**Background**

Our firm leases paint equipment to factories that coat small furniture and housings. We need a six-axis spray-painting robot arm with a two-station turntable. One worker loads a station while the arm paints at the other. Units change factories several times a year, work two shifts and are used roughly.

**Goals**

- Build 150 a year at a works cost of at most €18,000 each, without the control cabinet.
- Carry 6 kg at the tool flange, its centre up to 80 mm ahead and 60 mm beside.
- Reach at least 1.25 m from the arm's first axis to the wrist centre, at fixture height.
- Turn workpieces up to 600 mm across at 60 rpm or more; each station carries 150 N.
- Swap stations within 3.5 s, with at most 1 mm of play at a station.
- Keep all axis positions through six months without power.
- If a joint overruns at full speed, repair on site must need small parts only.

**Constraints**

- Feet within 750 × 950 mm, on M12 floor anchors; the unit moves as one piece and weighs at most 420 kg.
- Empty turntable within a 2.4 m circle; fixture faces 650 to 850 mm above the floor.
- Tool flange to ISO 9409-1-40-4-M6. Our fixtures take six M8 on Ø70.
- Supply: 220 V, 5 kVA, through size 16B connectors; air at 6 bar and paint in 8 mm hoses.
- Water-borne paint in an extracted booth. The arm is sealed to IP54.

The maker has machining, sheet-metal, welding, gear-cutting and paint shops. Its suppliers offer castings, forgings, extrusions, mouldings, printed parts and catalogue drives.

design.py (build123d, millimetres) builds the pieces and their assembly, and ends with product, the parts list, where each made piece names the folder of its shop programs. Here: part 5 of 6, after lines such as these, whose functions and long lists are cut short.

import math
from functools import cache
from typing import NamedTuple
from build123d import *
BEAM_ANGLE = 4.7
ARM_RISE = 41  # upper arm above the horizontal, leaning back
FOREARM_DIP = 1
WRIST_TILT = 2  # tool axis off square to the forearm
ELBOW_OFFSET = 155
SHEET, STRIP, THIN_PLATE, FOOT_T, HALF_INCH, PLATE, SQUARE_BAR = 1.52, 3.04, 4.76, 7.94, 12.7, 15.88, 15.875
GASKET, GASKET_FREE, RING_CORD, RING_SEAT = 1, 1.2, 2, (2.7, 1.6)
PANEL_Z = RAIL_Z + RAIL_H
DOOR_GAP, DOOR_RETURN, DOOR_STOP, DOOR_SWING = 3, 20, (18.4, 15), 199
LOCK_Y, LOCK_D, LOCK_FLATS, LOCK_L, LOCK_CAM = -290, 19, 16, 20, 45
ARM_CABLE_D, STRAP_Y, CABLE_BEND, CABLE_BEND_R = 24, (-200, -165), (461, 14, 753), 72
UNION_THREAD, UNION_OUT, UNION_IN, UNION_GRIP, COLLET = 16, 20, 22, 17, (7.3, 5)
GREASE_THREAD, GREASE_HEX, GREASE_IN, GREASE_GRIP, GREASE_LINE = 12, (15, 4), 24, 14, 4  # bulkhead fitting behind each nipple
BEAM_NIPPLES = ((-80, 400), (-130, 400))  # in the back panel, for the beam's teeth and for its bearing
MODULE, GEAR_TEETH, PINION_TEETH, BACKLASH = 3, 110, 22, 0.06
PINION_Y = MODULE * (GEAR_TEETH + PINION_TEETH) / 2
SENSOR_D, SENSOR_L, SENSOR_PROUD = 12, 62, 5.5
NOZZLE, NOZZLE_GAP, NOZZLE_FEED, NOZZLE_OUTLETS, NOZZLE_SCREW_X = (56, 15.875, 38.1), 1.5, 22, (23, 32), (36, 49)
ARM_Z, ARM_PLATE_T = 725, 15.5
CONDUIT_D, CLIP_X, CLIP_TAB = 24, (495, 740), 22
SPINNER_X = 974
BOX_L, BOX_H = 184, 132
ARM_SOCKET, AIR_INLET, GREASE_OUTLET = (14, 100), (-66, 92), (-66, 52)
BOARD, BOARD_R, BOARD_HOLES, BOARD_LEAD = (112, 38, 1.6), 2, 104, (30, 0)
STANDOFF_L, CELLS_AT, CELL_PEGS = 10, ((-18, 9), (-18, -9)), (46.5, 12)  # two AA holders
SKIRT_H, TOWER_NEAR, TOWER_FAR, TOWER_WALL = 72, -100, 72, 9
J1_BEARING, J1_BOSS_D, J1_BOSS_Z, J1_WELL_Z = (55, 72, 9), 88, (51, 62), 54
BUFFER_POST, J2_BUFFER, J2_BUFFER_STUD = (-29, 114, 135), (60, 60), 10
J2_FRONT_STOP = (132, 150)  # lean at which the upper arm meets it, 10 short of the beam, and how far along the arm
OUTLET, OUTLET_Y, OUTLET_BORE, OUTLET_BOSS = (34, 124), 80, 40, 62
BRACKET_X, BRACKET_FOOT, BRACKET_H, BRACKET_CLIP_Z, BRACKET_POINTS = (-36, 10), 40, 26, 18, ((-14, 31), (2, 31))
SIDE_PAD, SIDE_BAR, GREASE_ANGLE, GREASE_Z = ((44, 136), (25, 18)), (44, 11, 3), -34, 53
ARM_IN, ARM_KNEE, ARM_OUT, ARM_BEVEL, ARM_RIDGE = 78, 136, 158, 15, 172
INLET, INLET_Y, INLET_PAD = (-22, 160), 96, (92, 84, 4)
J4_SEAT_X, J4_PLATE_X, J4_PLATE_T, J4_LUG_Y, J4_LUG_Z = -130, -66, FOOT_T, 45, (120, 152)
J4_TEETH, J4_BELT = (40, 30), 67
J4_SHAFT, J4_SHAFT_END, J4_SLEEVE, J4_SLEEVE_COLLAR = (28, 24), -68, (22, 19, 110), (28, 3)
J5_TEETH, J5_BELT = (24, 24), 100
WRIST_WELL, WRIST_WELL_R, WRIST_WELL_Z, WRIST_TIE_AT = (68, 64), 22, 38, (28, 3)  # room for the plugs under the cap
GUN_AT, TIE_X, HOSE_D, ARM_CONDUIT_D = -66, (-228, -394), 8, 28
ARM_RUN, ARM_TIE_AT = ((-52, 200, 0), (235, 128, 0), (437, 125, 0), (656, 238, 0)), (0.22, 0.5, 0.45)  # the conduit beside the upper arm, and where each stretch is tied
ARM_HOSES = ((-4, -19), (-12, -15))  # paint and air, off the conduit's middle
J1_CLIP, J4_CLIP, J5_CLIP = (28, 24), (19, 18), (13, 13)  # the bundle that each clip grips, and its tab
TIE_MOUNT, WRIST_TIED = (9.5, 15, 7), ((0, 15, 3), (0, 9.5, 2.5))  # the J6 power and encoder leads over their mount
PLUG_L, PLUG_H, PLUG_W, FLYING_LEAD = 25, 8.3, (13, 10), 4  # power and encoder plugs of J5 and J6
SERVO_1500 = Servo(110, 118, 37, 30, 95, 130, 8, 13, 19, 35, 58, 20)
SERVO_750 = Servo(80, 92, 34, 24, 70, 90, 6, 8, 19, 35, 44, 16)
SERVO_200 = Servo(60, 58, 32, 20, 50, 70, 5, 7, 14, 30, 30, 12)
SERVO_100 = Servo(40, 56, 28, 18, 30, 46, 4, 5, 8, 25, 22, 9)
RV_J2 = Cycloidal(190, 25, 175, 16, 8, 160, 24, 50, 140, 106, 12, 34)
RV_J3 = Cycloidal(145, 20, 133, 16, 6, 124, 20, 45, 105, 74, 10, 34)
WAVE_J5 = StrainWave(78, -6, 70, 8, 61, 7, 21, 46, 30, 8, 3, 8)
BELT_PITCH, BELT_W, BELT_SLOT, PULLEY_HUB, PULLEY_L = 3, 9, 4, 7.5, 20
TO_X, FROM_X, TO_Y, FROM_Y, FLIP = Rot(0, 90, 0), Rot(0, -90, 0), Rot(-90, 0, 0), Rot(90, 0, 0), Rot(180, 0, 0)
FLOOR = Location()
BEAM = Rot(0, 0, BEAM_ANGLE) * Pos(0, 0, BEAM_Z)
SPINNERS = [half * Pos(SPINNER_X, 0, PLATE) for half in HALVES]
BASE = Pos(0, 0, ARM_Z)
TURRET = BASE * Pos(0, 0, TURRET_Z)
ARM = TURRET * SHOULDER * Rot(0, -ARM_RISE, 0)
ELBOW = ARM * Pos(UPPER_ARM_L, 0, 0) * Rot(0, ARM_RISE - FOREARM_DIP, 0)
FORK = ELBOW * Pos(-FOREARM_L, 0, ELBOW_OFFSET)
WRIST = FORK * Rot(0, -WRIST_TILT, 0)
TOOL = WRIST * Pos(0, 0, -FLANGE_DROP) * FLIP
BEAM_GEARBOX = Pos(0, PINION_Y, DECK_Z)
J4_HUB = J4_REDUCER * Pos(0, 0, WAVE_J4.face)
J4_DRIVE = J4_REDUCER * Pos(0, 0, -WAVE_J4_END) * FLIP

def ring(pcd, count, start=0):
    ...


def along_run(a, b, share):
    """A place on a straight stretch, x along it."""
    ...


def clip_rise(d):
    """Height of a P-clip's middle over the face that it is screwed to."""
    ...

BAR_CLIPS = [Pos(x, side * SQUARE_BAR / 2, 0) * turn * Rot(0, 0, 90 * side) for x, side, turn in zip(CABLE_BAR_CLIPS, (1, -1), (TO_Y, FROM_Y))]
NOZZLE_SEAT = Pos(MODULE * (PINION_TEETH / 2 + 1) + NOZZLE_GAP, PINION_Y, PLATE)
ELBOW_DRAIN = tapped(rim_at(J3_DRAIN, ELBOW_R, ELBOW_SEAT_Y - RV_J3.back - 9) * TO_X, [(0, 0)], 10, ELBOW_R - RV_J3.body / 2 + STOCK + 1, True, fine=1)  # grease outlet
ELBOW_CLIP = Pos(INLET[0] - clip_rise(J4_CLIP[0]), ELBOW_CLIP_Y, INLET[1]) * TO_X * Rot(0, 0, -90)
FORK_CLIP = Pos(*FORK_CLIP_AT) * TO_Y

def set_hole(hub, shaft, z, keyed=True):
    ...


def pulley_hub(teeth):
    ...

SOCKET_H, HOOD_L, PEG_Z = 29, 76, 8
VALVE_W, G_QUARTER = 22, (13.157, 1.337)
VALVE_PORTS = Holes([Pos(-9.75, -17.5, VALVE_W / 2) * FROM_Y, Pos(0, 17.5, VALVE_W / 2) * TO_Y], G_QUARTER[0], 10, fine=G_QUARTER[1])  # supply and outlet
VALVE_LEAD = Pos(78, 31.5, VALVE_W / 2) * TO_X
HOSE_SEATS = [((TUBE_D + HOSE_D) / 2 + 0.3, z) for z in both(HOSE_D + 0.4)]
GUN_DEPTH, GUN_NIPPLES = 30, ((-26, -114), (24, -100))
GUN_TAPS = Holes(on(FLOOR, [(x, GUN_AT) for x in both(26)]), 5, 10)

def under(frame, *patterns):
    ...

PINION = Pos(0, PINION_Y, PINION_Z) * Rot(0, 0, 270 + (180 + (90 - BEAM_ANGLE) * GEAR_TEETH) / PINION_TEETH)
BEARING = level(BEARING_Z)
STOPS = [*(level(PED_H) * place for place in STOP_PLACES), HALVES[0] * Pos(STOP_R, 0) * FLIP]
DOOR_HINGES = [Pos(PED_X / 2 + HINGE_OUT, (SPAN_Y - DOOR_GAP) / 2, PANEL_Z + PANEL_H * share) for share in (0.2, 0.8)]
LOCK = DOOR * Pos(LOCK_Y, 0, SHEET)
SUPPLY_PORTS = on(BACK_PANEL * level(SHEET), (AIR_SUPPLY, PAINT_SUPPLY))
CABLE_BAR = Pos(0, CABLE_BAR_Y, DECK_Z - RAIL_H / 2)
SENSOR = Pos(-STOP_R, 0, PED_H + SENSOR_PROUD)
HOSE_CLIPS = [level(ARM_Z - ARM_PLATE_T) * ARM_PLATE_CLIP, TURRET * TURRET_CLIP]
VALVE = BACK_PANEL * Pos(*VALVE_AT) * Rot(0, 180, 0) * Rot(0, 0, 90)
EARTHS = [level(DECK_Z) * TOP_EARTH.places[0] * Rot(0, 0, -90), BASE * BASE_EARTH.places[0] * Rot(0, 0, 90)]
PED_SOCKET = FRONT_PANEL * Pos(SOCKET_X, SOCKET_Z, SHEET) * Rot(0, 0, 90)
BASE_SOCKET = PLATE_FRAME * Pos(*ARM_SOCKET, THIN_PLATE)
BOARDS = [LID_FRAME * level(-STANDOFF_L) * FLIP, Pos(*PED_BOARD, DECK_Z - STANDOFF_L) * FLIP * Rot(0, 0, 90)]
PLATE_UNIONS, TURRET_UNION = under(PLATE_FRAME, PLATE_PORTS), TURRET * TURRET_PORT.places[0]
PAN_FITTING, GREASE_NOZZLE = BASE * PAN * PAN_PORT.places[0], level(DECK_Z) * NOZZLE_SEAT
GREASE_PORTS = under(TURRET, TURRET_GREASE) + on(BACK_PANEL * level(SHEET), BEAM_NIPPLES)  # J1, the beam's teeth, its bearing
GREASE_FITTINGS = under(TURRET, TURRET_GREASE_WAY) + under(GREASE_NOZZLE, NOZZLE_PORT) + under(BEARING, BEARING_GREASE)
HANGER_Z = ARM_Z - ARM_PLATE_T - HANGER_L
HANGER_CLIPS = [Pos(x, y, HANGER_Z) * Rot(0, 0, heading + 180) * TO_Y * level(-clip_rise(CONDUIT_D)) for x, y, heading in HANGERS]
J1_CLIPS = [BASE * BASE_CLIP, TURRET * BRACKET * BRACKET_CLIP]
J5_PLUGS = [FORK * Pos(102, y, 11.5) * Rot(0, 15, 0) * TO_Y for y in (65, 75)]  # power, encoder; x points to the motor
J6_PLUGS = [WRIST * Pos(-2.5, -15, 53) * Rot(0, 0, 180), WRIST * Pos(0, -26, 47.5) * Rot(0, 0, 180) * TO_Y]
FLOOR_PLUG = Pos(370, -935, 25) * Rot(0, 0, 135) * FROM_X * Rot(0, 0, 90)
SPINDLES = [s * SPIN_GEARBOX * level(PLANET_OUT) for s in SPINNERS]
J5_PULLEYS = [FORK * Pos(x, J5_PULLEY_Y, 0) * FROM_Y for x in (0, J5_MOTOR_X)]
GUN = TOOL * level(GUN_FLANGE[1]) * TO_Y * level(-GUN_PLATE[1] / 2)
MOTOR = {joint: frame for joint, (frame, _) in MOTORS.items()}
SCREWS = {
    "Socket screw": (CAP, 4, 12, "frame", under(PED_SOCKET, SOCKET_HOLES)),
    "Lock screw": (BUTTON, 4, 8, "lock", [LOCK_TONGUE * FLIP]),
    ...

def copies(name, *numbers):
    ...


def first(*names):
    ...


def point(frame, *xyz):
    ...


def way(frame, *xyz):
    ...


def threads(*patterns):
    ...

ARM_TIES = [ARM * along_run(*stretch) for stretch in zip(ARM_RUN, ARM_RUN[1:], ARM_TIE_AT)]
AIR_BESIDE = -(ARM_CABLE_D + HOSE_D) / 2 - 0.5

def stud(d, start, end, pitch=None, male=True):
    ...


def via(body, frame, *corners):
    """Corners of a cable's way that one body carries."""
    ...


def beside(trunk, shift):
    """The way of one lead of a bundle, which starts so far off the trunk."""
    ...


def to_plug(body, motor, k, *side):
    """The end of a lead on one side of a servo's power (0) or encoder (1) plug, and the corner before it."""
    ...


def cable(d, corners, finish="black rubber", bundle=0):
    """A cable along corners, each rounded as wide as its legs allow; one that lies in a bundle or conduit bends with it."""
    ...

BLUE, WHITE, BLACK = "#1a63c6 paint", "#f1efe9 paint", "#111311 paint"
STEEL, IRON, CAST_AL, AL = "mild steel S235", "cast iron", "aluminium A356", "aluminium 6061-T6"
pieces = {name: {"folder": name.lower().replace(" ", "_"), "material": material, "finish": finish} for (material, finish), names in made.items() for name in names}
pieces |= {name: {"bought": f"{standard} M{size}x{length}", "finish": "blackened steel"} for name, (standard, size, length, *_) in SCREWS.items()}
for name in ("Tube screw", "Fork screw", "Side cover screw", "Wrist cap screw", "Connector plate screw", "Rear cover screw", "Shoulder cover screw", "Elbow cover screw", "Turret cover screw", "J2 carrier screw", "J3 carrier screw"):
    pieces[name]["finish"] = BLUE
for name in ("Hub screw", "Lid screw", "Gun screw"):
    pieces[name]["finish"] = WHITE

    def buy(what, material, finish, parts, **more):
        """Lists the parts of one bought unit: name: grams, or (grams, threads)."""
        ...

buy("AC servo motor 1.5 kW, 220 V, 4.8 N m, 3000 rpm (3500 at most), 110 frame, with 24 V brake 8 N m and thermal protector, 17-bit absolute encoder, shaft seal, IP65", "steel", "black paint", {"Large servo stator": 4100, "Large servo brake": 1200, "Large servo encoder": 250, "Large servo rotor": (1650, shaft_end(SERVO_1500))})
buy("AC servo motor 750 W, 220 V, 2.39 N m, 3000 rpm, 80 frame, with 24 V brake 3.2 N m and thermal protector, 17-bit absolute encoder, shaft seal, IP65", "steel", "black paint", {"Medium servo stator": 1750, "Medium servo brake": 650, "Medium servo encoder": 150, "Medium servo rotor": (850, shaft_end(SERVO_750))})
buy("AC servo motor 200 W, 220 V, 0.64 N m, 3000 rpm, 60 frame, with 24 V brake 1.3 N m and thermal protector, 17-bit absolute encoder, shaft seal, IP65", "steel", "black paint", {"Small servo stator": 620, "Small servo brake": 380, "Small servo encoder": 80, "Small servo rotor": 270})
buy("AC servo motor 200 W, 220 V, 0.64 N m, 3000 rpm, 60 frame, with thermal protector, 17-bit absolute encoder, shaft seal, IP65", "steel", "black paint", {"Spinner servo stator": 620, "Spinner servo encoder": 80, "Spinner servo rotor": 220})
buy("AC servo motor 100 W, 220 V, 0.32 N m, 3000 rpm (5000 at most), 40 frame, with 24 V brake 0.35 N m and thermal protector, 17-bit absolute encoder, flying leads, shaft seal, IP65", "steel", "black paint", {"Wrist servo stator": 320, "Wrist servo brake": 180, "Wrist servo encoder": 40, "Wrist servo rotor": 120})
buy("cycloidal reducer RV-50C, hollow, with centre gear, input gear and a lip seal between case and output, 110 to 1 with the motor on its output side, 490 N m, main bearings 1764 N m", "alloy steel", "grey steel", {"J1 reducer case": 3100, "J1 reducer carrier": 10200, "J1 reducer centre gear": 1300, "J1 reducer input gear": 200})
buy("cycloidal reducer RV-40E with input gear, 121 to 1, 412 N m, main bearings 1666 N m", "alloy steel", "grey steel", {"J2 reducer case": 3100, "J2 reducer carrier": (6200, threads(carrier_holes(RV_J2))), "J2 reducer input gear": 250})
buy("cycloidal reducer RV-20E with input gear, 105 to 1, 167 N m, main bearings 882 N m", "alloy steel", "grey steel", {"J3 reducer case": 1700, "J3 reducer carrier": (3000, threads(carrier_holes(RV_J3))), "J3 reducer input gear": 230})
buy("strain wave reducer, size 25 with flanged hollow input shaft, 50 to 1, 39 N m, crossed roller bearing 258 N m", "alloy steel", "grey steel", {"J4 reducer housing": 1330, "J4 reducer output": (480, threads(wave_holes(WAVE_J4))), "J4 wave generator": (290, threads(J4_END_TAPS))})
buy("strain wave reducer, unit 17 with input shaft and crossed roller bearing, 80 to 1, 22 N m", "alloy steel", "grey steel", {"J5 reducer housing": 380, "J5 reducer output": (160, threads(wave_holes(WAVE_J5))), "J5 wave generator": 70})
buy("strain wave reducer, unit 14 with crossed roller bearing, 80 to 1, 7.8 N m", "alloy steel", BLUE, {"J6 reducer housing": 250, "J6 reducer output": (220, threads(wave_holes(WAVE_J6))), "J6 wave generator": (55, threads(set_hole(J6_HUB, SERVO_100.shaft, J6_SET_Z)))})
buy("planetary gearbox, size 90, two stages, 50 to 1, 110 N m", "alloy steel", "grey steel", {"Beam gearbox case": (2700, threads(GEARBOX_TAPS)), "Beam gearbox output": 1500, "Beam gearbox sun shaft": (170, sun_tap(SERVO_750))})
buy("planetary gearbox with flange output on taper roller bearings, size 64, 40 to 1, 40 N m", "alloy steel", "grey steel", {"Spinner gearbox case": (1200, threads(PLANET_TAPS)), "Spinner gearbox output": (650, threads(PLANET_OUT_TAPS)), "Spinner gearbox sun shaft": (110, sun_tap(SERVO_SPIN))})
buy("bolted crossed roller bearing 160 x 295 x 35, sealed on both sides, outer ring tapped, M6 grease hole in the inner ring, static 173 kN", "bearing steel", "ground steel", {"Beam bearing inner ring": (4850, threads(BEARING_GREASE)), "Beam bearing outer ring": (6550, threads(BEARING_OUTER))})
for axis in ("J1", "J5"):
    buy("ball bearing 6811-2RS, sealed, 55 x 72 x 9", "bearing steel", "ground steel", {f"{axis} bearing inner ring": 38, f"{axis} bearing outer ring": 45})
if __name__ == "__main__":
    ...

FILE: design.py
    for name, teeth, shaft, grams in (("J4 pulley", J4_TEETH[0], J4_SHAFT[0], 23), ("J4 motor pulley", J4_TEETH[1], SERVO_200.shaft, 24), ("J5 pulley", J5_TEETH[0], WAVE_J5.shaft, 16), ("J5 motor pulley", J5_TEETH[1], SERVO_100.shaft, 18)):
        buy(f"timing pulley HTD 3M, {teeth} teeth, 9 mm belt, bore {shaft}, {'two flanges' if 'motor' in name else 'no flanges'}", "aluminium", "aluminium", {name: (grams, threads(set_hole(pulley_hub(teeth), shaft, PULLEY_HUB / 2, name != "J4 pulley")))})
    for name, teeth in (("J4 belt", J4_BELT), ("J5 belt", J5_BELT)):
        buy(f"timing belt HTD 3M, 3 mm pitch, 9 wide, endless, {BELT_PITCH * teeth} long", "rubber", "black rubber", {name: round(0.06 * teeth)}, flexible=True)
    buy("shaft seal 90 x 110 x 8, FKM", "rubber FKM", "black rubber", {"Spinner seal": 35})
    buy("shaft seal 45 x 62 x 8, NBR", "rubber NBR", "black rubber", {"J1 seal": 18})
    buy("polyurethane stop buffer 40 x 40 with M8 stud, 80 Shore A, 100 J at half its height", "rubber", "black rubber", {"Beam buffer": (85, stud(8, 0, -14))})
    buy("polyurethane stop buffer 60 x 60 with M10 stud, 90 Shore A, 330 J at half its height", "rubber", "black rubber", {"J2 buffer": (270, stud(J2_BUFFER_STUD, 0, -14))})
    buy("polyurethane buffer sleeve 40 x 18 x 40, 90 Shore A", "rubber", "black rubber", {"J1 buffer": 45})
    buy("inductive proximity sensor M12 x 1 with two nuts, 24 V, PNP, 4 mm", "brass", "nickel", {"Home sensor": (45, stud(SENSOR_D, 0, 12 - SENSOR_L, 1)), "Sensor nut": (4, stud(SENSOR_D, 0, 4, 1, False))})
    insert = "four modules, 250 V: twice 3 poles of 40 A with 4 of 10 A, 17 of 10 A, 27 screened of 4 A"
    for name, code in (("Arm socket", "A"), ("Multipole socket", "B")):
        buy(f"industrial multipole inlet, size 16B bulkhead housing with levers, male contacts, guide pins and bushes in code {code}, {insert}", "aluminium", "#b9bcb8 paint", {name: 330})
    for name, contacts in (("Hooded plug", "finger-safe female"), ("Cabinet plug", "male")):
        buy(f"industrial multipole plug, size 16B hood with gland, {contacts} contacts, guide pins and bushes in code A, {insert}", "aluminium", "#9a9d98 paint", {name: 450})
    for name, poles in (("Motor plug", 8), ("Encoder plug", 6)):
        buy(f"wire-to-wire plug and receptacle, 3 mm pitch, {poles} poles, keyed and latched, 250 V, 5 A", "PA6", "black plastic", {name: poles / 2})
    buy("push-in bulkhead union M16 x 1 for 8 mm hose, collet and FKM seal at each end, 10 bar", "stainless steel 316", "stainless steel", {"Air fitting": (48, stud(UNION_THREAD, 0, 6 - UNION_IN, 1))})
    buy("thin lock nut for a bulkhead union, M16 x 1, 19 across flats", "stainless steel 316", "stainless steel", {"Air fitting nut": (5, stud(UNION_THREAD, 0, 5, 1, False))})
    buy("blanking plug for an 8 mm push-in fitting", "brass", "brass", {"Blanking plug": 14})
    buy("push-in fitting M10 x 1, 8 mm tube, straight, 10 bar", "brass", "nickel", {"Pan fitting": (18, stud(10, 0, -7, 1))})
    buy("push-in grease line fitting M6, 4 mm tube, straight, 80 bar", "brass", "nickel", {"Grease line fitting": (7, stud(6, 0, -6))})
    buy("pneumatic solenoid valve 3/2, G1/4, 24 V DC, closed at rest", "aluminium", "aluminium", {"Solenoid valve": (182, threads(VALVE_PORTS))})
    buy("push-in pneumatic fitting G1/4, 8 mm tube, straight, 10 bar", "brass", "nickel", {"Valve fitting": (22, stud(G_QUARTER[0], 0, -7, G_QUARTER[1]))})
    buy("insulated ring terminal for M5 and 2.5 mm2", "copper", "tin", {"Earth terminal": 1})
    buy("spring lock washer M5, DIN 127 B, 5.1 x 9.2 x 1.2", "spring steel", "zinc steel", {"Earth spring washer": 0.4})
    buy("taper screw plug DIN906 M10x1, steel, hexagon socket 5", STEEL, "blackened steel", {"Screw plug": (4, stud(10, 0, -8, 1))})
    buy("edge trim for 1 to 2 mm sheet, EPDM, cut to length", "rubber EPDM", "black rubber", {"Edge trim": 7})
    buy("flanged conduit fitting for 28 mm corrugated conduit", "PA6", "black plastic", {"Conduit fitting": 35})
    buy("P-clip 24 for M5", "stainless steel 304", "stainless steel", {"Conduit clip": 10})
    buy("P-clip 8 for M5", "stainless steel 304", "stainless steel", {"Hose clip": 5})
    for name, d, finish in (("Hanger clip", CONDUIT_D, "black rubber"), ("J1 harness clip", J1_CLIP[0], "black rubber"), ("Arm conduit clip", ARM_CONDUIT_D, "stainless steel"), ("Elbow harness clip", J4_CLIP[0], "black rubber"), ("Fork harness clip", J5_CLIP[0], "black rubber")):
        buy(f"P-clip {d} for M5, rubber lined", "stainless steel 304", finish, {name: d / 2})
    buy("saddle mount for a cable tie, M4", "PA6", "white plastic", {"Tie mount": 1})
    buy("cable tie 2.5 x 100", "PA6", "white plastic", {"Lead tie": 0.3}, flexible=True)
    buy("cable tie 4.8 x 370", "PA6", "white plastic", {"Cable tie": 2}, flexible=True)
    buy("cable tie 3.6 x 150", "PA6", "white plastic", {"Conduit tie": 1, "Air hose tie": 1}, flexible=True)
    buy("cable tie 7.6 x 300", "PA6", "black plastic", {"Cable strap": 4}, flexible=True)
    buy("weld-on lift-off hinge 12 x 60 with ribs, 30 kg a pair", STEEL, BLACK, {"Hinge pin half": 32, "Hinge socket half": 19})
    buy("cam lock with key, 19 x 20, with nut and screwed-on tongue of 45", "zinc", BLACK, {"Lock barrel": (21, stud(LOCK_D, 0, -LOCK_L, 1)), "Lock plug": (18, stud(4, -LOCK_L - 0.2, 8 - LOCK_L, male=False)), "Lock nut": (3, stud(LOCK_D, 0, 3, 1, False)), "Lock tongue": 10})
    buy("hexagon standoff M3 x 10, male and female", "brass", "nickel", {"Standoff": (2, stud(3, 0, -4) + stud(3, STANDOFF_L, 2, male=False))})
    buy("automatic air spray gun, 1.3 mm nozzle, one air inlet for needle piston and cap", "aluminium", "#d9d6c8 paint", {"Spray gun": (480, threads(GUN_TAPS))})
    buy("grease nipple M6, DIN 71412 A, straight, with dust cap", "steel", "red plastic", {"Grease nipple": (3.5, stud(6, 0, -5.5))})
    buy("bulkhead grease fitting M12 x 1, tapped M6, push-in collet and seal for a 4 mm line, 80 bar", "brass", "nickel", {"Grease bulkhead": (20, stud(GREASE_THREAD, 0, -TOWER_WALL - 3, 1) + stud(6, GREASE_HEX[1], GREASE_HEX[1] - 8, male=False))})
    buy("thin lock nut for a bulkhead fitting, M12 x 1, 17 across flats", "brass", "nickel", {"Grease bulkhead nut": (4, stud(GREASE_THREAD, 0, 4, 1, False))})
    pieces |= {name: {"bought": f"ORING {s.pilot}x{RING_CORD}"} for name, s in (("Large motor O-ring", SERVO_1500), ("J3 motor O-ring", SERVO_750))}
    pieces |= {"Socket nut": {"bought": "ISO4032 M4"}, "Valve nut": {"bought": "ISO4032 M4"}, "Bracket nut": {"bought": "ISO4032 M5"}, "Jack nut": {"bought": "ISO4032 M6"}, "Foot dowel": {"bought": "ISO2338 10x20"}, "Tool dowel": {"bought": "ISO2338 6x12"}}
    pieces |= {f"{axis} carrier washer": {"bought": f"ISO7089 M{rv.out_screw}", "finish": BLUE} for axis, rv in (("J2", RV_J2), ("J3", RV_J3))}

    def servo(size, k):
        return [f"{size} servo {part}-{k}" for part in ("stator", "brake", "encoder") if (size, part) != ("Spinner", "brake")]

    def whole_servo(size, k):
        return [*servo(size, k), f"{size} servo rotor-{k}"]

    def pairs(*names):
        return [copy for name in names for copy in copies(name, 1, 2)]

    washers = [copy for axis in ("J2", "J3") for copy in copies(f"{axis} carrier washer", *range(1, 7))]
    bodies = {
        "frame": [],
        "door": [*first("Door", "Lock barrel", "Lock nut"), *pairs("Hinge socket half")],
        "lock": first("Lock plug", "Lock tongue"),
        "beam": [*first("Beam bearing outer ring", "Ring gear"), "Stop block-3", *pairs("Beam half", "Hub disc", "Beam rib", "Gear guard", "Box lid", "Box inner end", "Box outer end", "Spinner collar", "Spinner seal", "Spinner gearbox case"), *copies("Conduit clip", 1, 2, 3, 4), *copies("Box cheek", 1, 2, 3, 4), *servo("Spinner", 1), *servo("Spinner", 2)],
        "pinion": first("Pinion", "Beam gearbox output"),
        "beam rotor": first("Medium servo rotor", "Beam gearbox sun shaft", "Sun shaft set screw"),
        **{f"{side} spinner": [f"Spinner flange-{k}", f"Spinner gearbox output-{k}", *copies("Spinner flange screw")[6 * k - 6 : 6 * k]] for k, side in ((1, "left"), (2, "right"))},
        **{f"{side} rotor": [f"Spinner servo rotor-{k}", f"Spinner gearbox sun shaft-{k}", f"Sun shaft set screw-{k + 1}"] for k, side in ((1, "left"), (2, "right"))},
        "turret": [*first("Turret", "J1 reducer carrier", "J1 cable sleeve", "J1 bearing outer ring", "Turret gasket", "Turret cover", "Shoulder gasket", "Shoulder cover", "Conduit fitting", "J2 reducer case", "Grease nipple", "Grease bulkhead", "Grease line fitting", "Harness bracket", "Bracket nut"), "J1 harness clip-2", "Harness screw-2", "Air fitting-3", "Hose clip-2", "Hose clip screw-2", *copies("Screw plug", 1, 4), *pairs("J2 buffer", "Large motor O-ring"), *servo("Large", 1), *servo("Large", 2)],
        "J1 centre gear": first("J1 reducer centre gear", "J1 bearing inner ring"),
        "J1 rotor": first("Large servo rotor", "J1 reducer input gear"),
        "J2 rotor": ["Large servo rotor-2", "J2 reducer input gear-1"],
        "upper arm": [*first("Upper arm", "J2 reducer carrier", "J3 reducer carrier", "Arm conduit clip"), "Harness screw-3", *copies("Screw plug", 2, 3), *washers, *copies("Conduit tie", 1, 2, 3)],
        "elbow": [*first("Elbow housing", "J3 reducer case", "Elbow gasket", "Elbow cover", "Rear gasket", "Rear cover", "J4 reducer housing", "J4 motor plate", "J4 belt", "J3 motor O-ring", "Elbow harness clip"), "Harness screw-4", "Conduit fitting-2", "Screw plug-5", *servo("Medium", 2), *servo("Small", 1)],
        "J3 rotor": ["Medium servo rotor-2", "J3 reducer input gear-1"],
        "J4 input": first("J4 wave generator", "J4 drive shaft", "J4 pulley"),
        "J4 rotor": first("Small servo rotor", "J4 motor pulley"),
        "forearm": [*first("Forearm tube", "J4 reducer output", "J4 hub", "J4 cable sleeve", "Fork", "J5 motor plate", "J5 belt", "J5 reducer housing", "J5 bearing outer ring", "Fork harness clip", "Motor plug", "Encoder plug"), "Harness screw-5", *pairs("Cable tie", "Side gasket", "Side cover"), *servo("Wrist", 1)],
        "J5 input": first("J5 wave generator", "J5 pulley"),
        "J5 rotor": ["Wrist servo rotor-1", "J5 motor pulley-1"],
        "wrist": [*first("Wrist body", "J5 reducer output", "J5 bearing inner ring", "J5 hollow pin", "Wrist gasket", "Wrist cap", "J6 adapter", "J6 reducer housing", "Tie mount", "Lead tie"), "Motor plug-2", "Encoder plug-2", *servo("Wrist", 2)],
        "J6 rotor": ["Wrist servo rotor-2", "J6 wave generator-1"],
        "flange": first("Tool flange", "J6 reducer output", "Tool dowel", "Gun flange", "Gun plate", "Spray gun"),
    }
    for name, screw in SCREWS.items():
        bodies.get(screw[3], []).extend(copies(name))

    def hinge(name, parent, child, frame, span=None):
        return {"name": name, "type": "hinge", "on": parent, "moves": child, "at": point(frame), "axis": way(frame), **({"range": span} if span else {})}

    lean, fold, nod = 90 - ARM_RISE, 90 - ARM_RISE + FOREARM_DIP, 90 + WRIST_TILT  # how far J2, J3 and J5 stand off their zeros
    joints = [  # the controller keeps the arm out of the beam, the base and the cable loops, which it can reach within these ranges
        hinge("beam", "frame", "beam", BEARING, [-BEAM_ANGLE, 180 - BEAM_ANGLE]),
        hinge("left spinner", "beam", "left spinner", SPINDLES[0]),
        hinge("right spinner", "beam", "right spinner", SPINDLES[1]),
        hinge("J1", "frame", "turret", TURRET, [-170, 170]),
        hinge("J2", "turret", "upper arm", ARM * Pos(0, ARM_IN, 0) * FROM_Y, [lean - 90, lean + J2_FRONT_STOP[0] - 2]),
        hinge("J3", "upper arm", "elbow", ELBOW * Pos(0, ARM_IN, 0) * TO_Y, [fold - 90, fold + 80]),
        hinge("J4", "elbow", "forearm", ELBOW * J4_HUB, [-180, 180]),
        hinge("J5", "forearm", "wrist", FORK * TO_Y, [nod - 115, nod + 115]),
        hinge("J6", "wrist", "flange", TOOL, [-360, 360]),
        hinge("lock", "door", "lock", LOCK, [0, 90]) | {"holds_by": first("Lock barrel", "Lock plug")},
        hinge("door", "frame", "door", DOOR_HINGES[0], [0, DOOR_SWING]) | {"after": {"lock": 90}, "holds_by": "hand", "lifts_off": True},
        hinge("pinion", "frame", "pinion", PINION),
        hinge("J1 centre gear", "turret", "J1 centre gear", TURRET),
        hinge("J4 input", "elbow", "J4 input", ELBOW * J4_DRIVE),
        hinge("J5 input", "forearm", "J5 input", J5_PULLEYS[0]),
        *(hinge(f"{axis} rotor", parent, f"{axis} rotor", MOTOR[axis]) for axis, parent in dict(beam="frame", left="beam", right="beam", J1="turret", J2="turret", J3="elbow", J4="elbow", J5="forearm", J6="wrist").items()),
    ]

    def geared(follows, drive, ratio, *between):
        return {"follows": follows, "drive": drive, "ratio": ratio, "between": list(between), "unit": True}

    couples = [
        {"follows": "pinion", "drive": "beam", "ratio": -GEAR_TEETH / PINION_TEETH, "between": ["Pinion-1", "Ring gear-1"]},
        geared("beam rotor", "pinion", 50, *first("Beam gearbox sun shaft", "Beam gearbox output")),
        *(geared(f"{side} rotor", f"{side} spinner", 40, f"Spinner gearbox sun shaft-{k}", f"Spinner gearbox output-{k}") for k, side in ((1, "left"), (2, "right"))),
        geared("J1 centre gear", "J1", 31.54, *first("J1 reducer centre gear", "J1 reducer carrier")),
        geared("J1 rotor", "J1 centre gear", 3.5, *first("J1 reducer input gear", "J1 reducer centre gear")),
        geared("J2 rotor", "J2", -121, *first("J2 reducer input gear", "J2 reducer carrier")),
        geared("J3 rotor", "J3", -105, *first("J3 reducer input gear", "J3 reducer carrier")),
        geared("J4 input", "J4", 50, *first("J4 wave generator", "J4 reducer output")),
        {"follows": "J4 rotor", "drive": "J4 input", "between": first("J4 motor pulley", "J4 pulley"), "belt": "J4 belt-1"},
        geared("J5 input", "J5", 80, *first("J5 wave generator", "J5 reducer output")),
        {"follows": "J5 rotor", "drive": "J5 input", "between": ["J5 motor pulley-1", "J5 pulley-1"], "belt": "J5 belt-1"},
        geared("J6 rotor", "J6", -80, *first("J6 wave generator", "J6 reducer output")),
    ]

    def drive(joint, size, k, rated, peak, speed):
        return {"joint": joint, "by": [f"{size} servo stator-{k}", f"{size} servo rotor-{k}"], "rated": rated, "peak": peak, "speed": speed, "brake": size != "Spinner"}

    drives = [
        drive("beam", "Medium", 1, 300, 600, 70),
        drive("left spinner", "Spinner", 1, 22, 60, 450),
        drive("right spinner", "Spinner", 2, 22, 60, 450),
        drive("J1", "Large", 1, 430, 1200, 150),
        drive("J2", "Large", 2, 412, 1029, 160),
        drive("J3", "Medium", 2, 167, 412, 170),
        drive("J4", "Small", 1, 25, 56, 254),
        drive("J5", "Wrist", 1, 17, 43, 270),
        drive("J6", "Wrist", 2, 7.8, 23, 342),
    ]

    legs = copies("Leg", 1, 2, 3, 4)
    rail_ends = {"Long rail-1": (2, 3), "Long rail-2": (1, 4), "Long rail-3": (2, 3), "Long rail-4": (1, 4), "Short rail-1": (3, 4), "Short rail-2": (1, 2), "Short rail-3": (3, 4), "Short rail-4": (1, 2), "Socket panel-1": (3, 4), "Back panel-1": (1, 2), "Side panel-1": (2, 3)}
    joins = [  # MIG fillet welds; the panels, guards and ribs are stitch welded
        *([rail, f"Leg-{k}", "weld"] for rail, ends in rail_ends.items() for k in ends),
        *([f"Long rail-{k}", f"Short rail-{n}", "weld"] for k in (5, 6) for n in (3, 4)),
        *([f"Foot plate-{k}", f"Leg-{k}", "weld"] for k in (1, 2, 3, 4)),
        *(["Top plate-1", part, "weld"] for part in copies("Long rail", 3, 4, 5, 6) + copies("Short rail", 3, 4) + pairs("Guard ring")),
        *([f"Hinge {half} half-{k}", part, "weld"] for half, part in (("pin", "Leg-1"), ("socket", "Door-1")) for k in (1, 2)),
        *(["Long rail-7", f"Short rail-{k}", "weld"] for k in (1, 2)),
        ["Door stop-1", "Leg-4", "weld"],
        ["Jack block-1", "Top plate-1", "weld"],
        *(["Cable bar-1", f"Long rail-{k}", "weld"] for k in (5, 6)),
        *([hanger, "Arm plate-1", "weld"] for hanger in pairs("Conduit hanger")),
        ["Blanking plug-1", "Air fitting-2", "snap"],  # the union's collet grips it
        *([*first(*names), "weld"] for names in (("Column", "Column foot"), ("Column", "Arm plate"), ("Cable guide", "Arm plate"))),
        *([f"{part}-{k}", f"Beam half-{k}", "weld"] for part in ("Beam rib", "Gear guard") for k in (1, 2)),
        *([f"Spinner seal-{k}", f"Spinner collar-{k}", "press"] for k in (1, 2)),
        *([f"Foot dowel-{k}", "Arm plate-1", "press"] for k in (1, 2)),
        *([f"Cable tie-{k}", "Forearm tube-1", "tie"] for k in (1, 2)),
        *([f"Cable strap-{k}", "Long rail-7", "tie"] for k in (1, 2)),
        ["Lead tie-1", "Tie mount-1", "tie"],
        ["Hooded plug-1", "Arm socket-1", "snap"],  # two levers lock it over centre
        *([*first(*names), "press"] for names in (("J1 cable sleeve", "Turret"), ("J4 cable sleeve", "J4 hub"), ("J1 seal", "J1 grease pan"), ("J1 bearing inner ring", "J1 reducer centre gear"), ("Stop pin", "Base"), ("J5 bearing inner ring", "J5 hollow pin"), ("Tool dowel", "Tool flange"))),
    ]

    # Supply, all from the control cabinet (220 V, 5 kVA), whose two-channel stop relay cuts the drives and lets the brakes close:
    #   220 V three-phase from nine drives: J1, J2 9 A (27 peak); beam, J3 4.5 A (13.5); J4, spinners 1.6 A (4.8); J5, J6 1 A (3)
    #   24 V, 4 A: seven brakes, each by a relay and two cores of its motor's power lead; the home sensor, on a PNP input; the air valve (3 W), on an output that the stop relay cuts too
    #   5 V, 0.15 A from each drive to its encoder; while that is off, 3.6 V from the battery board in the base to the arm's six encoders, and from that in the pedestal to those of the beam and both spinners
    #   earth: to a screw on the pedestal and one in the base, and to each motor's frame by a core of its power lead
    # The arm cable brings the arm's leads to the socket on its base; the turntable's leads, the valve's among them, end in the socket on the pedestal, whose cable from the cabinet is left out
    # Poles on the base: J1 and J2 on the six of 40 A; J3 on two of 10 A for each phase, the thermal protectors in one loop on two more; J4 to J6, six brakes and two returns on the 17; 24 encoder cores in the screened module; earth on the frame
    # Poles on the pedestal: the beam on three of 40 A; spinners, brake, protectors, sensor and valve on those of 10 A; 12 encoder cores in the screened module
    # Every fed end is female: the cabinet's outlets, the arm cable's hood on the base, and the harness's half of each wrist plug. The machine has the pins, coded A on the base and B on the pedestal
    # On each, two more poles of the screened module are bridged and lie in the stop relay's circuit, so a pulled plug cuts the drives
    # The arm's leads are torsion cable for 360 degrees a metre, clipped in base, turret, upper arm, elbow and fork and tied in the wrist; no plug takes a joint's twist
    HOSE, ENCODER, EARTH = "#e4e2da plastic", "dark grey plastic", "#a8c020 plastic"
    pins = lambda socket, x, y, back=28: via("frame", socket, (x, y, -16), (x, y, -16 - back))
    clipped = lambda body, clip, d, *places: via(body, clip, *((x, 0, clip_rise(d)) for x in places))
    inner_end, outer_end = [(0, 0, UNION_GRIP - UNION_IN), (0, 0, -UNION_IN)], [(0, 0, UNION_OUT - UNION_GRIP), (0, 0, UNION_OUT)]  # of a hose in a fitting: its stop and its mouth
    on_rail, bend = PANEL_Z + ARM_CABLE_D / 2 + 0.1, lambda y: via("frame", Pos(*CABLE_BEND), (-212, y, -CABLE_BEND_R), (0, y, -CABLE_BEND_R), (0, y, CABLE_BEND_R))
    arm_cable = via("frame", FLOOR_PLUG, (0, 0, -HOOD_L - 16), (0, 0, -250)) + via("frame", FLOOR, (50, -605, 12), (0, -457, 110), (0, -384, 279), (0, -268, on_rail), (0, -150, on_rail), (0, -60, on_rail), (-22, -34, 330), (-22, -34, 658), (150, -24, 662))
    cables = [cable(ARM_CABLE_D, arm_cable + bend(0) + via("frame", BASE_SOCKET, (0, 0, SOCKET_H + HOOD_L + 16)))]
    cables += [cable(d, pins(PED_SOCKET, x, 6, 80) + to_plug("frame", "beam", k, 120, 0, 0), finish) for k, (d, x, finish) in enumerate(((7, -30, "black rubber"), (5, -18, ENCODER)))]
    cables += [cable(4, pins(PED_SOCKET, -24, -6, 80) + via("frame", SENSOR, (0, 0, -160), (0, 0, -SENSOR_L)))]
    cables += [cable(6, pins(PED_SOCKET, -12, -6, 110) + via("frame", FLOOR, (-120, 20, 300), (-120, 250, 380)) + via("frame", VALVE * VALVE_LEAD, (0, 0, 60), (0, 0, -7)))]
    earth_ways = pins(PED_SOCKET, 34, -8, 35), pins(BASE_SOCKET, -34, 8, 16) + via("frame", BASE, (224, -52, 122), (198, -52, 122), (204, 72, 122), (178, 72, 112))  # in the base it is the last lead to come taut
    cables += [cable(3.5, begin + via("frame", earth, (45, 0, 2.5), (17.8, 0, 2.5)), EARTH) for begin, earth in zip(earth_ways, EARTHS)]
    battery_ways = via("frame", BASE, (238, -48, 56), (238, -48, 84), (238, 72, 60), (214, 72, 100)) + pins(BASE_SOCKET, 32, 0, 26)[::-1], pins(PED_SOCKET, 32, 0, 40)[::-1]
    cables += [cable(4, via("frame", board, (*BOARD_LEAD, BOARD[2]), (*BOARD_LEAD, 28)) + end) for board, end in zip(BOARDS, battery_ways)]

    lying = PLATE + clip_rise(CONDUIT_D)
    risers = [Pos(*point(CABLE_BAR * clip, 0, 0, lying - PLATE)[:2]) for clip in BAR_CLIPS]
    beam_ways = {
        "left": via("frame", risers[0], (0, 0, 420), (0, 0, HANGER_Z)) + clipped("frame", HANGER_CLIPS[0], CONDUIT_D, -115, 6, 70) + via("beam", BEAM, (-160, -410, 2), (-340, -330, 12), (-420, -128, 36), (-390, 0, lying), (9 - CLIP_X[0], 0, lying), (BOX_L / 2 - SPINNER_X - 8, 0, lying)),
        "right": via("frame", risers[1], (0, 0, 420), (0, 0, HANGER_Z)) + via("frame", FLOOR, (196, 10, HANGER_Z)) + clipped("frame", HANGER_CLIPS[1], CONDUIT_D, 45, -6, -150) + via("beam", BEAM, (135, 365, -12), (365, 250, -2), (420, 120, lying), (412, 0, lying), (CLIP_X[0] - 6, 0, lying), (SPINNER_X - BOX_L / 2 + 8, 0, lying)),
    }
    for n, (side, trunk) in enumerate(beam_ways.items()):
        cables.append(cable(CONDUIT_D, trunk, "black plastic"))
        for k, (y, finish, stub) in enumerate(((4, "black rubber", (0, 0, -28)), (-4, ENCODER, (24, 0, 0)))):
            rise = beside([("frame", trunk[0][1] - Vector(0, 0, 90)), *trunk[1:]], (0, y, 0))
            cables.append(cable(5, pins(PED_SOCKET, 6 + 18 * n, 1.5 * y, 80) + rise + to_plug("beam", side, k, *stub), finish, CONDUIT_D))

    round_base = via("frame", BASE, (0, 0, 20), (0, -118, 20), (-108, -98, 36)) + clipped("frame", J1_CLIPS[0], J1_CLIP[0], -58, -6, 6, 66) + via("frame", BASE, (106, 110, 54), (108, -24, 56), (176, -24, 66))

    def through_j1(x, y, z):
        """One lead of the bundle: a service loop to the clip in the base, a twist loop from there to the clip in the turret."""
        return beside(via("turret", TURRET, (0, 0, z), (0, 0, J1_BOSS_Z[1] + BRACKET_CLIP_Z + 6)) + round_base, (x, y, 0))[::-1]

    def from_socket(run):
        """Starts a run on the pins that lie behind its place in the bundle."""
        off = run[0][1] - round_base[-1][1]
        return pins(BASE_SOCKET, off.Y - 20, 0.8 * off.Z, 24) + run

    def grease_line(body, k, *between):
        return cable(GREASE_LINE, via(body, GREASE_PORTS[k], (0, 0, GREASE_GRIP - GREASE_IN), (0, 0, -GREASE_IN), (0, 0, -GREASE_IN - 16)) + list(between) + via(body, GREASE_FITTINGS[k], (0, 0, 39), (0, 0, 17), (0, 0, 3)), HOSE)

    cables += [
        cable(9, from_socket(through_j1(3.5, -9, 119)) + to_plug("turret", "J1", 0, 0, 62, 0)),
        cable(6, from_socket(through_j1(10, -5.5, 236)) + to_plug("turret", "J1", 1, 0, 58, 0), ENCODER),
        cable(9, from_socket(through_j1(-8.5, -5, 115)) + via("turret", TURRET, (-86, -45, 150)) + to_plug("turret", "J2", 0, 0, -55, 0)),
        cable(6, from_socket(through_j1(-4, -10.5, 115)) + via("turret", TURRET, (-84, -62, 150), (-90, -90, 200)) + to_plug("turret", "J2", 1, 0, -50, 0), ENCODER),
        grease_line("turret", 0, *via("turret", TURRET, (70, -78, GREASE_Z + 8), (20, -72, 86))),
        cable(HOSE_D, via("frame", PAN_FITTING, *outer_end, (0, 0, 62)) + via("frame", BASE, (40, 50, 12), (100, 50, 12), (96, GREASE_OUTLET[0], 22), (150, *GREASE_OUTLET)) + via("frame", PLATE_UNIONS[1], *inner_end[::-1]), HOSE),  # spent grease out of J1
    ]

    outside = via("turret", TURRET, (OUTLET[0], OUTLET_Y + 20, OUTLET[1]), (OUTLET[0], 215, OUTLET[1]), (-160, 255, 10)) + via("upper arm", ARM, *ARM_RUN) + via("elbow", ELBOW, (28, 322, 184), (INLET[0], INLET_Y + 60, INLET[1]), (INLET[0], INLET_Y + 20, INLET[1]))
    cables.append(cable(ARM_CONDUIT_D, outside, "black plastic"))
    harness_at = (2.5, 4)
    harness = through_j1(*harness_at, OUTLET[1])[-2:] + via("turret", TURRET, (8, 43, OUTLET[1]), (OUTLET[0], 65, OUTLET[1])) + outside[1:-1] + clipped("elbow", ELBOW * ELBOW_CLIP, J4_CLIP[0], 6, 18)
    clip_x, clip_y, clip_z = point(FORK_CLIP, 0, 0, clip_rise(J5_CLIP[0]))
    to_elbow = via("forearm", FORK, (clip_x - 6, clip_y, clip_z), (142, clip_y, clip_z), (142, 0, clip_z), (200, 0, 0)) + via("elbow", ELBOW, (J4_SHAFT_END + 16, 0, ELBOW_OFFSET), (INLET[0], 0, ELBOW_OFFSET))
    through_j4 = lambda y, z: beside(to_elbow, way(FORK, 0, y, z))[::-1]
    j5_loop = via("forearm", FORK, (52, 70.5, clip_z), (-20, 70.5, -20), (-20, 72, 19.5), (52, 77.5, 18.5), (52, 77.5, -35), (0, 77.5, 0)) + via("wrist", WRIST, (0, 56, 0))
    into = lambda body, plug, back: via(body, plug, (-PLUG_L / 2 - back, 0, 0), (-PLUG_L / 2, 0, 0))

    def to_j6(k, side, back):
        """A full turn under the side cover, through the hollow pin, up to the tie and on to the plug."""
        z = WRIST_WELL_Z + WRIST_TIED[k][1]
        return beside(j5_loop, way(FORK, 0, 0, side)) + via("wrist", WRIST, (side - 2, 25, 0), (side - 2, 25, z), (WRIST_TIE_AT[0], 18, z)) + into("wrist", J6_PLUGS[k], back)

    over_j4 = lambda x, y, z: via("elbow", ELBOW, (x + 8, 5, 184), (x, y, 172), (x, y, z))
    branches = [
        (7, over_j4(-48, -36, 8)),
        (5, over_j4(-52, -44, 70) + via("elbow", ELBOW, (-48, -44, 28)) + to_plug("elbow", "J3", 1, 0, 28, 0)),
        (6, to_plug("elbow", "J4", 0, 0, 64, 0)),
        (5, to_plug("elbow", "J4", 1, 0, 56, 0)),
        (6, through_j4(-3, -2.2) + via("forearm", FORK, (52, 65, clip_z - 2.2)) + into("forearm", J5_PLUGS[0], 38)),
        (5, through_j4(-2.5, 3.3) + via("forearm", FORK, (58, 65, clip_z + 3.3)) + into("forearm", J5_PLUGS[1], 31)),
        (6, through_j4(3, -2.2) + to_j6(0, -2.8, 18)),
        (5, through_j4(2.5, 3.3) + to_j6(1, 2.8, 15.5)),
    ]
    for k, ((d, branch), (x, y)) in enumerate(zip(branches, [(0, 0), *ring(13.2, 7)])):
        bundle = beside(harness, (x, y, 0))
        cables.append(cable(d, from_socket(through_j1(harness_at[0] + x, harness_at[1] + y, OUTLET[1])[:-2]) + bundle + branch, ENCODER if k % 2 else "black rubber", ARM_CONDUIT_D))

    # Air at 6 bar comes to the back panel and passes the valve; at the gun it lifts the needle and atomises. When the valve drops, the hose vents and the needle shuts.
    # Paint comes from the user's pump to the second union in the back panel, over the open floor. From there it runs in one hose, up the column and outside the arm, to the gun; a loop between two clips gives J1 its slack.
    supply, outlet = under(VALVE, VALVE_PORTS)
    cables.append(cable(HOSE_D, via("frame", SUPPLY_PORTS[0], *inner_end, (0, 0, -95)) + via("frame", supply, (0, 0, 55), *outer_end[::-1]), HOSE))
    air_way = via("frame", outlet, *outer_end, (0, 0, 75)) + via("frame", FLOOR, (4, -46, 330), (4, -46, 643), (150, -42, 645)) + bend(AIR_BESIDE)
    cables.append(cable(HOSE_D, air_way + via("frame", PLATE_UNIONS[0], (0, 0, 95), *outer_end[::-1]), HOSE))
    cables.append(cable(HOSE_D, via("frame", PLATE_UNIONS[0], *inner_end, (0, 0, -44)) + through_j1(-9.5, 3.5, 112) + via("turret", TURRET_UNION, (0, 0, -84), *inner_end[::-1]), HOSE))
    up_column = via("frame", SUPPLY_PORTS[1], *inner_end, (0, 0, -140)) + via("frame", FLOOR, (-35, 42, 330), (-35, 42, 671), (-140, 36, 671), (-130, 85, 700))

    j1_loop = clipped("frame", HOSE_CLIPS[0], HOSE_D, -45, 0, 70) + via("frame", FLOOR, (-240, 440, ARM_Z)) + via("turret", TURRET, (-200, 430, 170)) + clipped("turret", HOSE_CLIPS[1], HOSE_D, -40, -6, 6, 40)
    starts = up_column + j1_loop + via("turret", HOSE_CLIPS[1], (40, 0, 85)), via("turret", TURRET_UNION, *outer_end, (0, 0, 110))
    for begin, seat, (y, z), nipple in zip(starts, ARM_HOSES, HOSE_SEATS, GUN_NIPPLES):
        along = via("turret", TURRET, (-120, 200 - 2 * z, 25)) + beside(via("upper arm", ARM, *ARM_RUN[:-1], along_run(*ARM_RUN[-2:], 1.08).position), way(ARM_TIES[0], 0, *seat))
        loop = via("elbow", ELBOW, (50, 225 - z, 130), (20, 150 - 1.2 * z, 210), (-50, 108 - 1.2 * z, 318 + z)) + via("forearm", ELBOW, (-196 - z, 72 - z, 312 + z), (-192 - z, y, ELBOW_OFFSET + z), *((x, y, ELBOW_OFFSET + z) for x in TIE_X), (-432 - z, y, ELBOW_OFFSET + z), (-388 - z, 44 - z, 40), (-248 - z, -82 - z, -68))
        end = via("forearm", GUN, (364 - z, -156 + z, 97 + z), (216, -164 + z, 50 + z)) + via("flange", GUN, (75, nipple[1], -GUN_DEPTH / 2), (nipple[0] + 22, nipple[1], -GUN_DEPTH / 2))  # long enough to wind a turn round the gun with the wrist straight
        cables.append(cable(HOSE_D, begin + along + loop + end, HOSE))

    out_of = lambda body, plug, ahead: via(body, plug, (PLUG_L / 2, 0, 0), (PLUG_L / 2 + ahead, 0, 0))
    cables += [
        cable(FLYING_LEAD, out_of("forearm", J5_PLUGS[0], 25) + via("forearm", FORK, (139, 42, 10), (139, 20, 10)) + to_plug("forearm", "J5", 0, 0, 0, -22)),
        cable(FLYING_LEAD, out_of("forearm", J5_PLUGS[1], 29) + to_plug("forearm", "J5", 1, 0, 0, -12), ENCODER),
        cable(FLYING_LEAD, out_of("wrist", J6_PLUGS[0], 12.5) + via("wrist", WRIST, (-27, -6.5, 37), (-26, -7, 20)) + to_plug("wrist", "J6", 0, 0, 0, -22)),
        cable(FLYING_LEAD, out_of("wrist", J6_PLUGS[1], 12.5) + to_plug("wrist", "J6", 1, 0, -1, 0)[1:], ENCODER),
        grease_line("frame", 1, *via("frame", FLOOR, (NOZZLE_SEAT.position.X + NOZZLE_FEED, PINION_Y, BEAM_NIPPLES[0][1]))),
        grease_line("frame", 2, *via("frame", FLOOR, (48, -12, BEAM_NIPPLES[1][1]))),
    ]

    def put(what, frame=FLOOR, toward=(0, 0, 1), travel=60):
        return {"put": what if isinstance(what, list) else [what if what[0] == "@" or what[-1].isdigit() and "-" in what else f"{what}-1"], "from": way(frame, *toward), "travel": travel}

    def start(*what):
        return {"put": list(what)}

    def fasten(name, part=slice(None), further=2):
        """Screws go in along their own axis; those that point one way go in one step."""
        steps = {}
        for copy, place in list(zip(copies(name), SCREWS[name][4]))[part]:
            steps.setdefault(tuple(round(v, 3) + 0 for v in way(place)), {"put": [], "from": way(place), "travel": SCREWS[name][2] + further})["put"].append(copy)
        return list(steps.values())

    def reach_in(name, centre, aside=150, *before):
        """Screws that come from the side, one by one, before they go in along their axis."""
        outward = lambda place: Vector(way(place)).cross(place.position - centre.position).cross(Vector(way(place))).normalized() * aside
        return [{"put": [copy], "path": [way(place, 0, 0, SCREWS[name][2] + 2), list(outward(place)), *before]} for copy, place in zip(copies(name), SCREWS[name][4])]

    def from_under(what, x, y):
        """Comes up into the pedestal, which has no floor, and then moves into its place."""
        return {"put": what, "path": [[x, y, 0], [0, 0, -400]]}

    def earth_steps(k):
        return put(f"Earth terminal-{k}", EARTHS[k - 1], travel=100), put(f"Earth spring washer-{k}", EARTHS[k - 1], travel=100), *fasten("Earth screw", slice(k - 1, k))

    def clip_steps(clip, frame, k, travel=60):
        return put(clip, frame, travel=travel), *fasten("Harness screw", slice(k - 1, k), travel)

    def group(name, *steps):
        return {"group": name, "steps": list(steps)}

    def covered(gasket, cover, frame, toward, travel, screw):
        return put(gasket, frame, toward, travel), put(cover, frame, toward, travel), *screw

    def motor_group(axis, size, k, gear, *more):
        return group(f"{axis} motor", start(*whole_servo(size, k)), put(gear, MOTOR[axis], travel=40), *more)

    def spinner_steps(k):
        half = lambda count: slice(count * (k - 1), count * k)
        side, s = ("left", "right")[k - 1], SPINNERS[k - 1]
        return [
            group(f"{side} collar", start(f"Spinner collar-{k}"), put(f"Spinner seal-{k}", toward=BELOW, travel=35)),
            group(f"{side} spinner", start(f"Box lid-{k}"), put([f"Spinner gearbox {part}-{k}" for part in ("case", "output", "sun shaft")]), *fasten("Spinner gearbox screw", half(6)), put(whole_servo("Spinner", k), toward=BELOW), *fasten("Spinner motor screw", half(4)), *fasten("Sun shaft set screw", slice(k, k + 1), 40), put(f"Spinner flange-{k}"), *fasten("Spinner flange screw", half(6)), put(f"@{side} collar"), *fasten("Collar screw", half(4))),
            put(copies("Box cheek", 2 * k - 1, 2 * k)), *fasten("Box screw", half(4)),
            put(f"@{side} spinner", travel=140), *fasten("Lid screw", half(4)),
            put(f"Box inner end-{k}", s, (-1, 0, 0), 20), put(f"Box outer end-{k}", s, (1, 0, 0), 20),
        ]

    BELOW, NEAR, FAR, FRONT, REAR = (0, 0, -1), (0, -1, 0), (0, 1, 0), (-1, 0, 0), (1, 0, 0)
    order = [  # reducers and the grease pan are set on liquid gasket, and grease is pumped in with the outlet open; the beam's bearing and teeth get lithium grease EP 2 by their nipples while it swings, and again every 500 hours
        start("Top plate-1"), put(legs, toward=BELOW), put(copies("Long rail", 3, 4), toward=BELOW, travel=520), put(copies("Short rail", 3, 4), toward=BELOW, travel=520), put(copies("Long rail", 5, 6), toward=BELOW), put(first("Cable bar", "Jack block"), toward=BELOW),
        put(first("Socket panel", "Back panel", "Side panel"), toward=BELOW, travel=480), put(pairs("Long rail"), toward=BELOW, travel=140), put(pairs("Short rail"), toward=BELOW, travel=140), put("Long rail-7", toward=BELOW, travel=140),
        put(copies("Foot plate", 1, 2, 3, 4), toward=BELOW, travel=20), put(pairs("Guard ring")), put("Door stop", toward=REAR), put("Door", toward=REAR), put(pairs("Hinge pin half"), toward=REAR), put(pairs("Hinge socket half"), travel=30),
        put(first("Lock barrel", "Lock plug"), toward=REAR), from_under(first("Lock nut"), -50, 0), from_under(first("Lock tongue"), -60, 100), from_under(first("Lock screw"), -80, 0),
        put("Multipole socket-1", toward=NEAR), *fasten("Socket screw"), from_under(copies("Socket nut", 1, 2, 3, 4), 0, 80), put("Edge trim", toward=NEAR),
        group("valve", start("Solenoid valve-1"), *(put(f"Valve fitting-{k}", port) for k, port in enumerate(under(VALVE, VALVE_PORTS), 1))),
        from_under(["@valve"], -100, -100), *fasten("Valve screw"), from_under(pairs("Valve nut"), 0, -80), put(copies("Air fitting", 4, 5), toward=FAR), from_under(pairs("Air fitting nut"), 0, -80), *earth_steps(1),
        put(copies("Standoff", 3, 4), toward=BELOW), put("Battery board-2", toward=BELOW), *fasten("Board screw", slice(2, 4)), put(copies("Conduit clip", 5, 6), toward=BELOW), *fasten("Bar clip screw"),
        put("Home sensor"), put("Sensor nut-1"), {"put": ["Sensor nut-2"], "path": [[0, 0, -60], [0, 0, -450]]},
        *(step for k in (1, 2) for step in (put(f"Stop block-{k}"), put(f"Beam buffer-{k}", STOPS[k - 1], FAR, 15))), *fasten("Stop screw"),
        group("nozzle", start("Grease nozzle-1"), put("Grease line fitting-2", toward=BELOW)), put("@nozzle"), *fasten("Nozzle screw"),
        put(copies("Grease bulkhead", 2, 3), toward=FAR), from_under(pairs("Grease bulkhead nut"), 0, -80), put(copies("Grease nipple", 2, 3), toward=FAR),
        put("Bearing seat"), put(first("Beam bearing inner ring", "Beam bearing outer ring")), {"put": ["Grease line fitting-3"], "path": [way(GREASE_FITTINGS[2], 0, 0, 30), [0, 0, 80]]}, put("Ring gear"),
        group("left half", start("Beam half-1"), put(first("Beam rib", "Gear guard"), toward=BELOW), put("Stop block-3", toward=BELOW), *fasten("Lug screw")),
        group("right half", start("Beam half-2"), put(["Beam rib-2", "Gear guard-2"], toward=BELOW)),
        put("@left half"), put("@right half"), put(pairs("Hub disc")), *fasten("Hub screw"), *fasten("Seam screw"),
        *spinner_steps(1), *spinner_steps(2), *fasten("Box end screw"), put(copies("Conduit clip", 1, 2, 3, 4)), *fasten("Clip screw"),
        group("column", start("Column foot-1"), put("Column"), put("Arm plate"), put("Cable guide", toward=BELOW, travel=15), put(pairs("Conduit hanger"), toward=BELOW), put(pairs("Foot dowel")), put("Hose clip-1", toward=BELOW), *fasten("Hose clip screw", slice(1)),
              *(put(f"Hanger clip-{k}", clip) for k, clip in enumerate(HANGER_CLIPS, 1)), *fasten("Hanger screw")),
        put("@column"), {"put": copies("Column bolt"), "path": [[0, 0, -120], [-130, 0, 0], [0, 0, -480]]},
        group("beam gearbox", start(*first("Beam gearbox case", "Beam gearbox output", "Beam gearbox sun shaft")), put("Pinion"), *fasten("Pinion set screw")),
        {"put": ["@beam gearbox"], "path": [[0, 0, -200], [120, 0, 0], [0, 0, -400]]}, *reach_in("Gearbox screw", BEAM_GEARBOX, 40, [0, 0, -500]),
        put("Jack nut", toward=BELOW), {"put": first("Jack screw"), "path": [[0, 32, 0], [0, 0, -80], [120, 0, 0], [0, 0, -420]]},  # the pinion is jacked in until the beam has 0.7 of play at a spinner; then the gearbox screws and the nut are tightened
        {"put": whole_servo("Medium", 1), "path": [[0, 0, -60], [120, 0, 0], [0, 0, -400]]}, *fasten("Beam motor screw"), {"put": first("Sun shaft set screw"), "path": [[0, -60, 0], [60, 0, 0], [0, 0, -450]]},
        motor_group("J1", "Large", 1, "J1 reducer input gear", *fasten("J1 gear screw"), put("Large motor O-ring-1", MOTOR["J1"])),
        motor_group("J2", "Large", 2, "J2 reducer input gear", *fasten("J2 gear screw"), put("Large motor O-ring-2", MOTOR["J2"], travel=100)),
        motor_group("J3", "Medium", 2, "J3 reducer input gear", *fasten("J3 gear screw"), put("J3 motor O-ring-1", MOTOR["J3"], travel=100)),
        group("J4 motor", start("J4 motor plate-1"), put(whole_servo("Small", 1), ELBOW, REAR), *fasten("J4 motor screw"), put("J4 motor pulley", ELBOW, FRONT), *fasten("J4 motor set screw"), {"put": ["J4 belt-1"], "in_place": "wound"}),
        group("J4 reducer", start(*first("J4 reducer housing", "J4 reducer output", "J4 wave generator")), put("J4 drive shaft", ELBOW, REAR), *fasten("J4 shaft screw"), put("J4 pulley", ELBOW, REAR), *fasten("J4 pulley set screw")),
        group("J4 hub", start("J4 hub-1"), put("J4 cable sleeve", ELBOW, FRONT, 110)),
        group("J5 pin", start("J5 hollow pin-1"), put(first("J5 bearing inner ring", "J5 bearing outer ring"), FORK, NEAR)),
        group("J5 motor", start("J5 motor plate-1"), put(whole_servo("Wrist", 1), FORK, FAR), *fasten("J5 motor screw"), put("J5 motor pulley-1", FORK, NEAR), *fasten("J5 motor set screw")),
        group("J5 reducer", start(*first("J5 reducer housing", "J5 reducer output", "J5 wave generator")), put("J5 pulley-1", FORK, NEAR), *fasten("J5 pulley set screw")),
        motor_group("J6", "Wrist", 2, "J6 wave generator", *fasten("J6 set screw"), put("J6 adapter", MOTOR["J6"]), *fasten("J6 motor screw")),
        group("wrist", start("Fork-1"), put("Wrist body", FORK, FRONT, 120), put("@J5 reducer", FORK, NEAR), *fasten("J5 case screw"), *fasten("J5 output screw"),
              put("@J5 pin", FORK, FAR), *fasten("J5 pin screw"),
              put("@J5 motor", FORK, NEAR, 130), *fasten("J5 plate screw"), {"put": ["J5 belt-1"], "in_place": "wound"},  # the endless belt is hung on the motor's pulley and slid sideways onto the flangeless one
              put("@J6 motor", TOOL, travel=140), put(first("J6 reducer housing", "J6 reducer output"), TOOL), *fasten("J6 case screw"), put("Tool flange", TOOL), *fasten("Tool flange screw"), put("Tool dowel", TOOL)),
        group("elbow", start("Elbow housing-1"), put(first("J3 reducer case", "J3 reducer carrier"), ELBOW, FAR), *fasten("J3 case screw"), put("@J3 motor", ELBOW, NEAR, 200), *fasten("J3 motor screw"),
              put("@J4 reducer", ELBOW, FRONT, 120), *fasten("J4 case screw"), put("@J4 hub", ELBOW, FRONT, 120), *fasten("J4 hub screw"),
              {"put": ["@J4 motor"], "turn": {"at": point(ELBOW, J4_PLATE_X, 0, ELBOW_OFFSET), "axis": way(ELBOW, 0, -1, 0), "angle": 7}, "path": [way(ELBOW, *move) for move in ((14, 0, 0), (0, 0, 13), (30, 0, 0), (0, 0, 9), (140, 0, 0))]}, *fasten("J4 plate screw"),  # the belt comes in on the motor's pulley and is hooked over the flangeless one, in view above the motor, which is then pressed down with 50 N
              put("Conduit fitting-2", ELBOW, FAR), *fasten("Inlet screw"), put("Screw plug-5", ELBOW * ELBOW_DRAIN.places[0])),
        group("connector plate", start("Connector plate-1"), put("Arm socket", toward=REAR), *fasten("Arm socket screw"), put(pairs("Air fitting"), toward=REAR), put("Blanking plug", toward=REAR)),
        group("battery lid", start("Battery lid-1"), put(pairs("Standoff")), put("Battery board-1"), *fasten("Board screw", slice(2))),
        group("harness bracket", start("Harness bracket-1"), *clip_steps("J1 harness clip-2", J1_CLIPS[1], 2), put("Bracket nut", toward=FAR)),
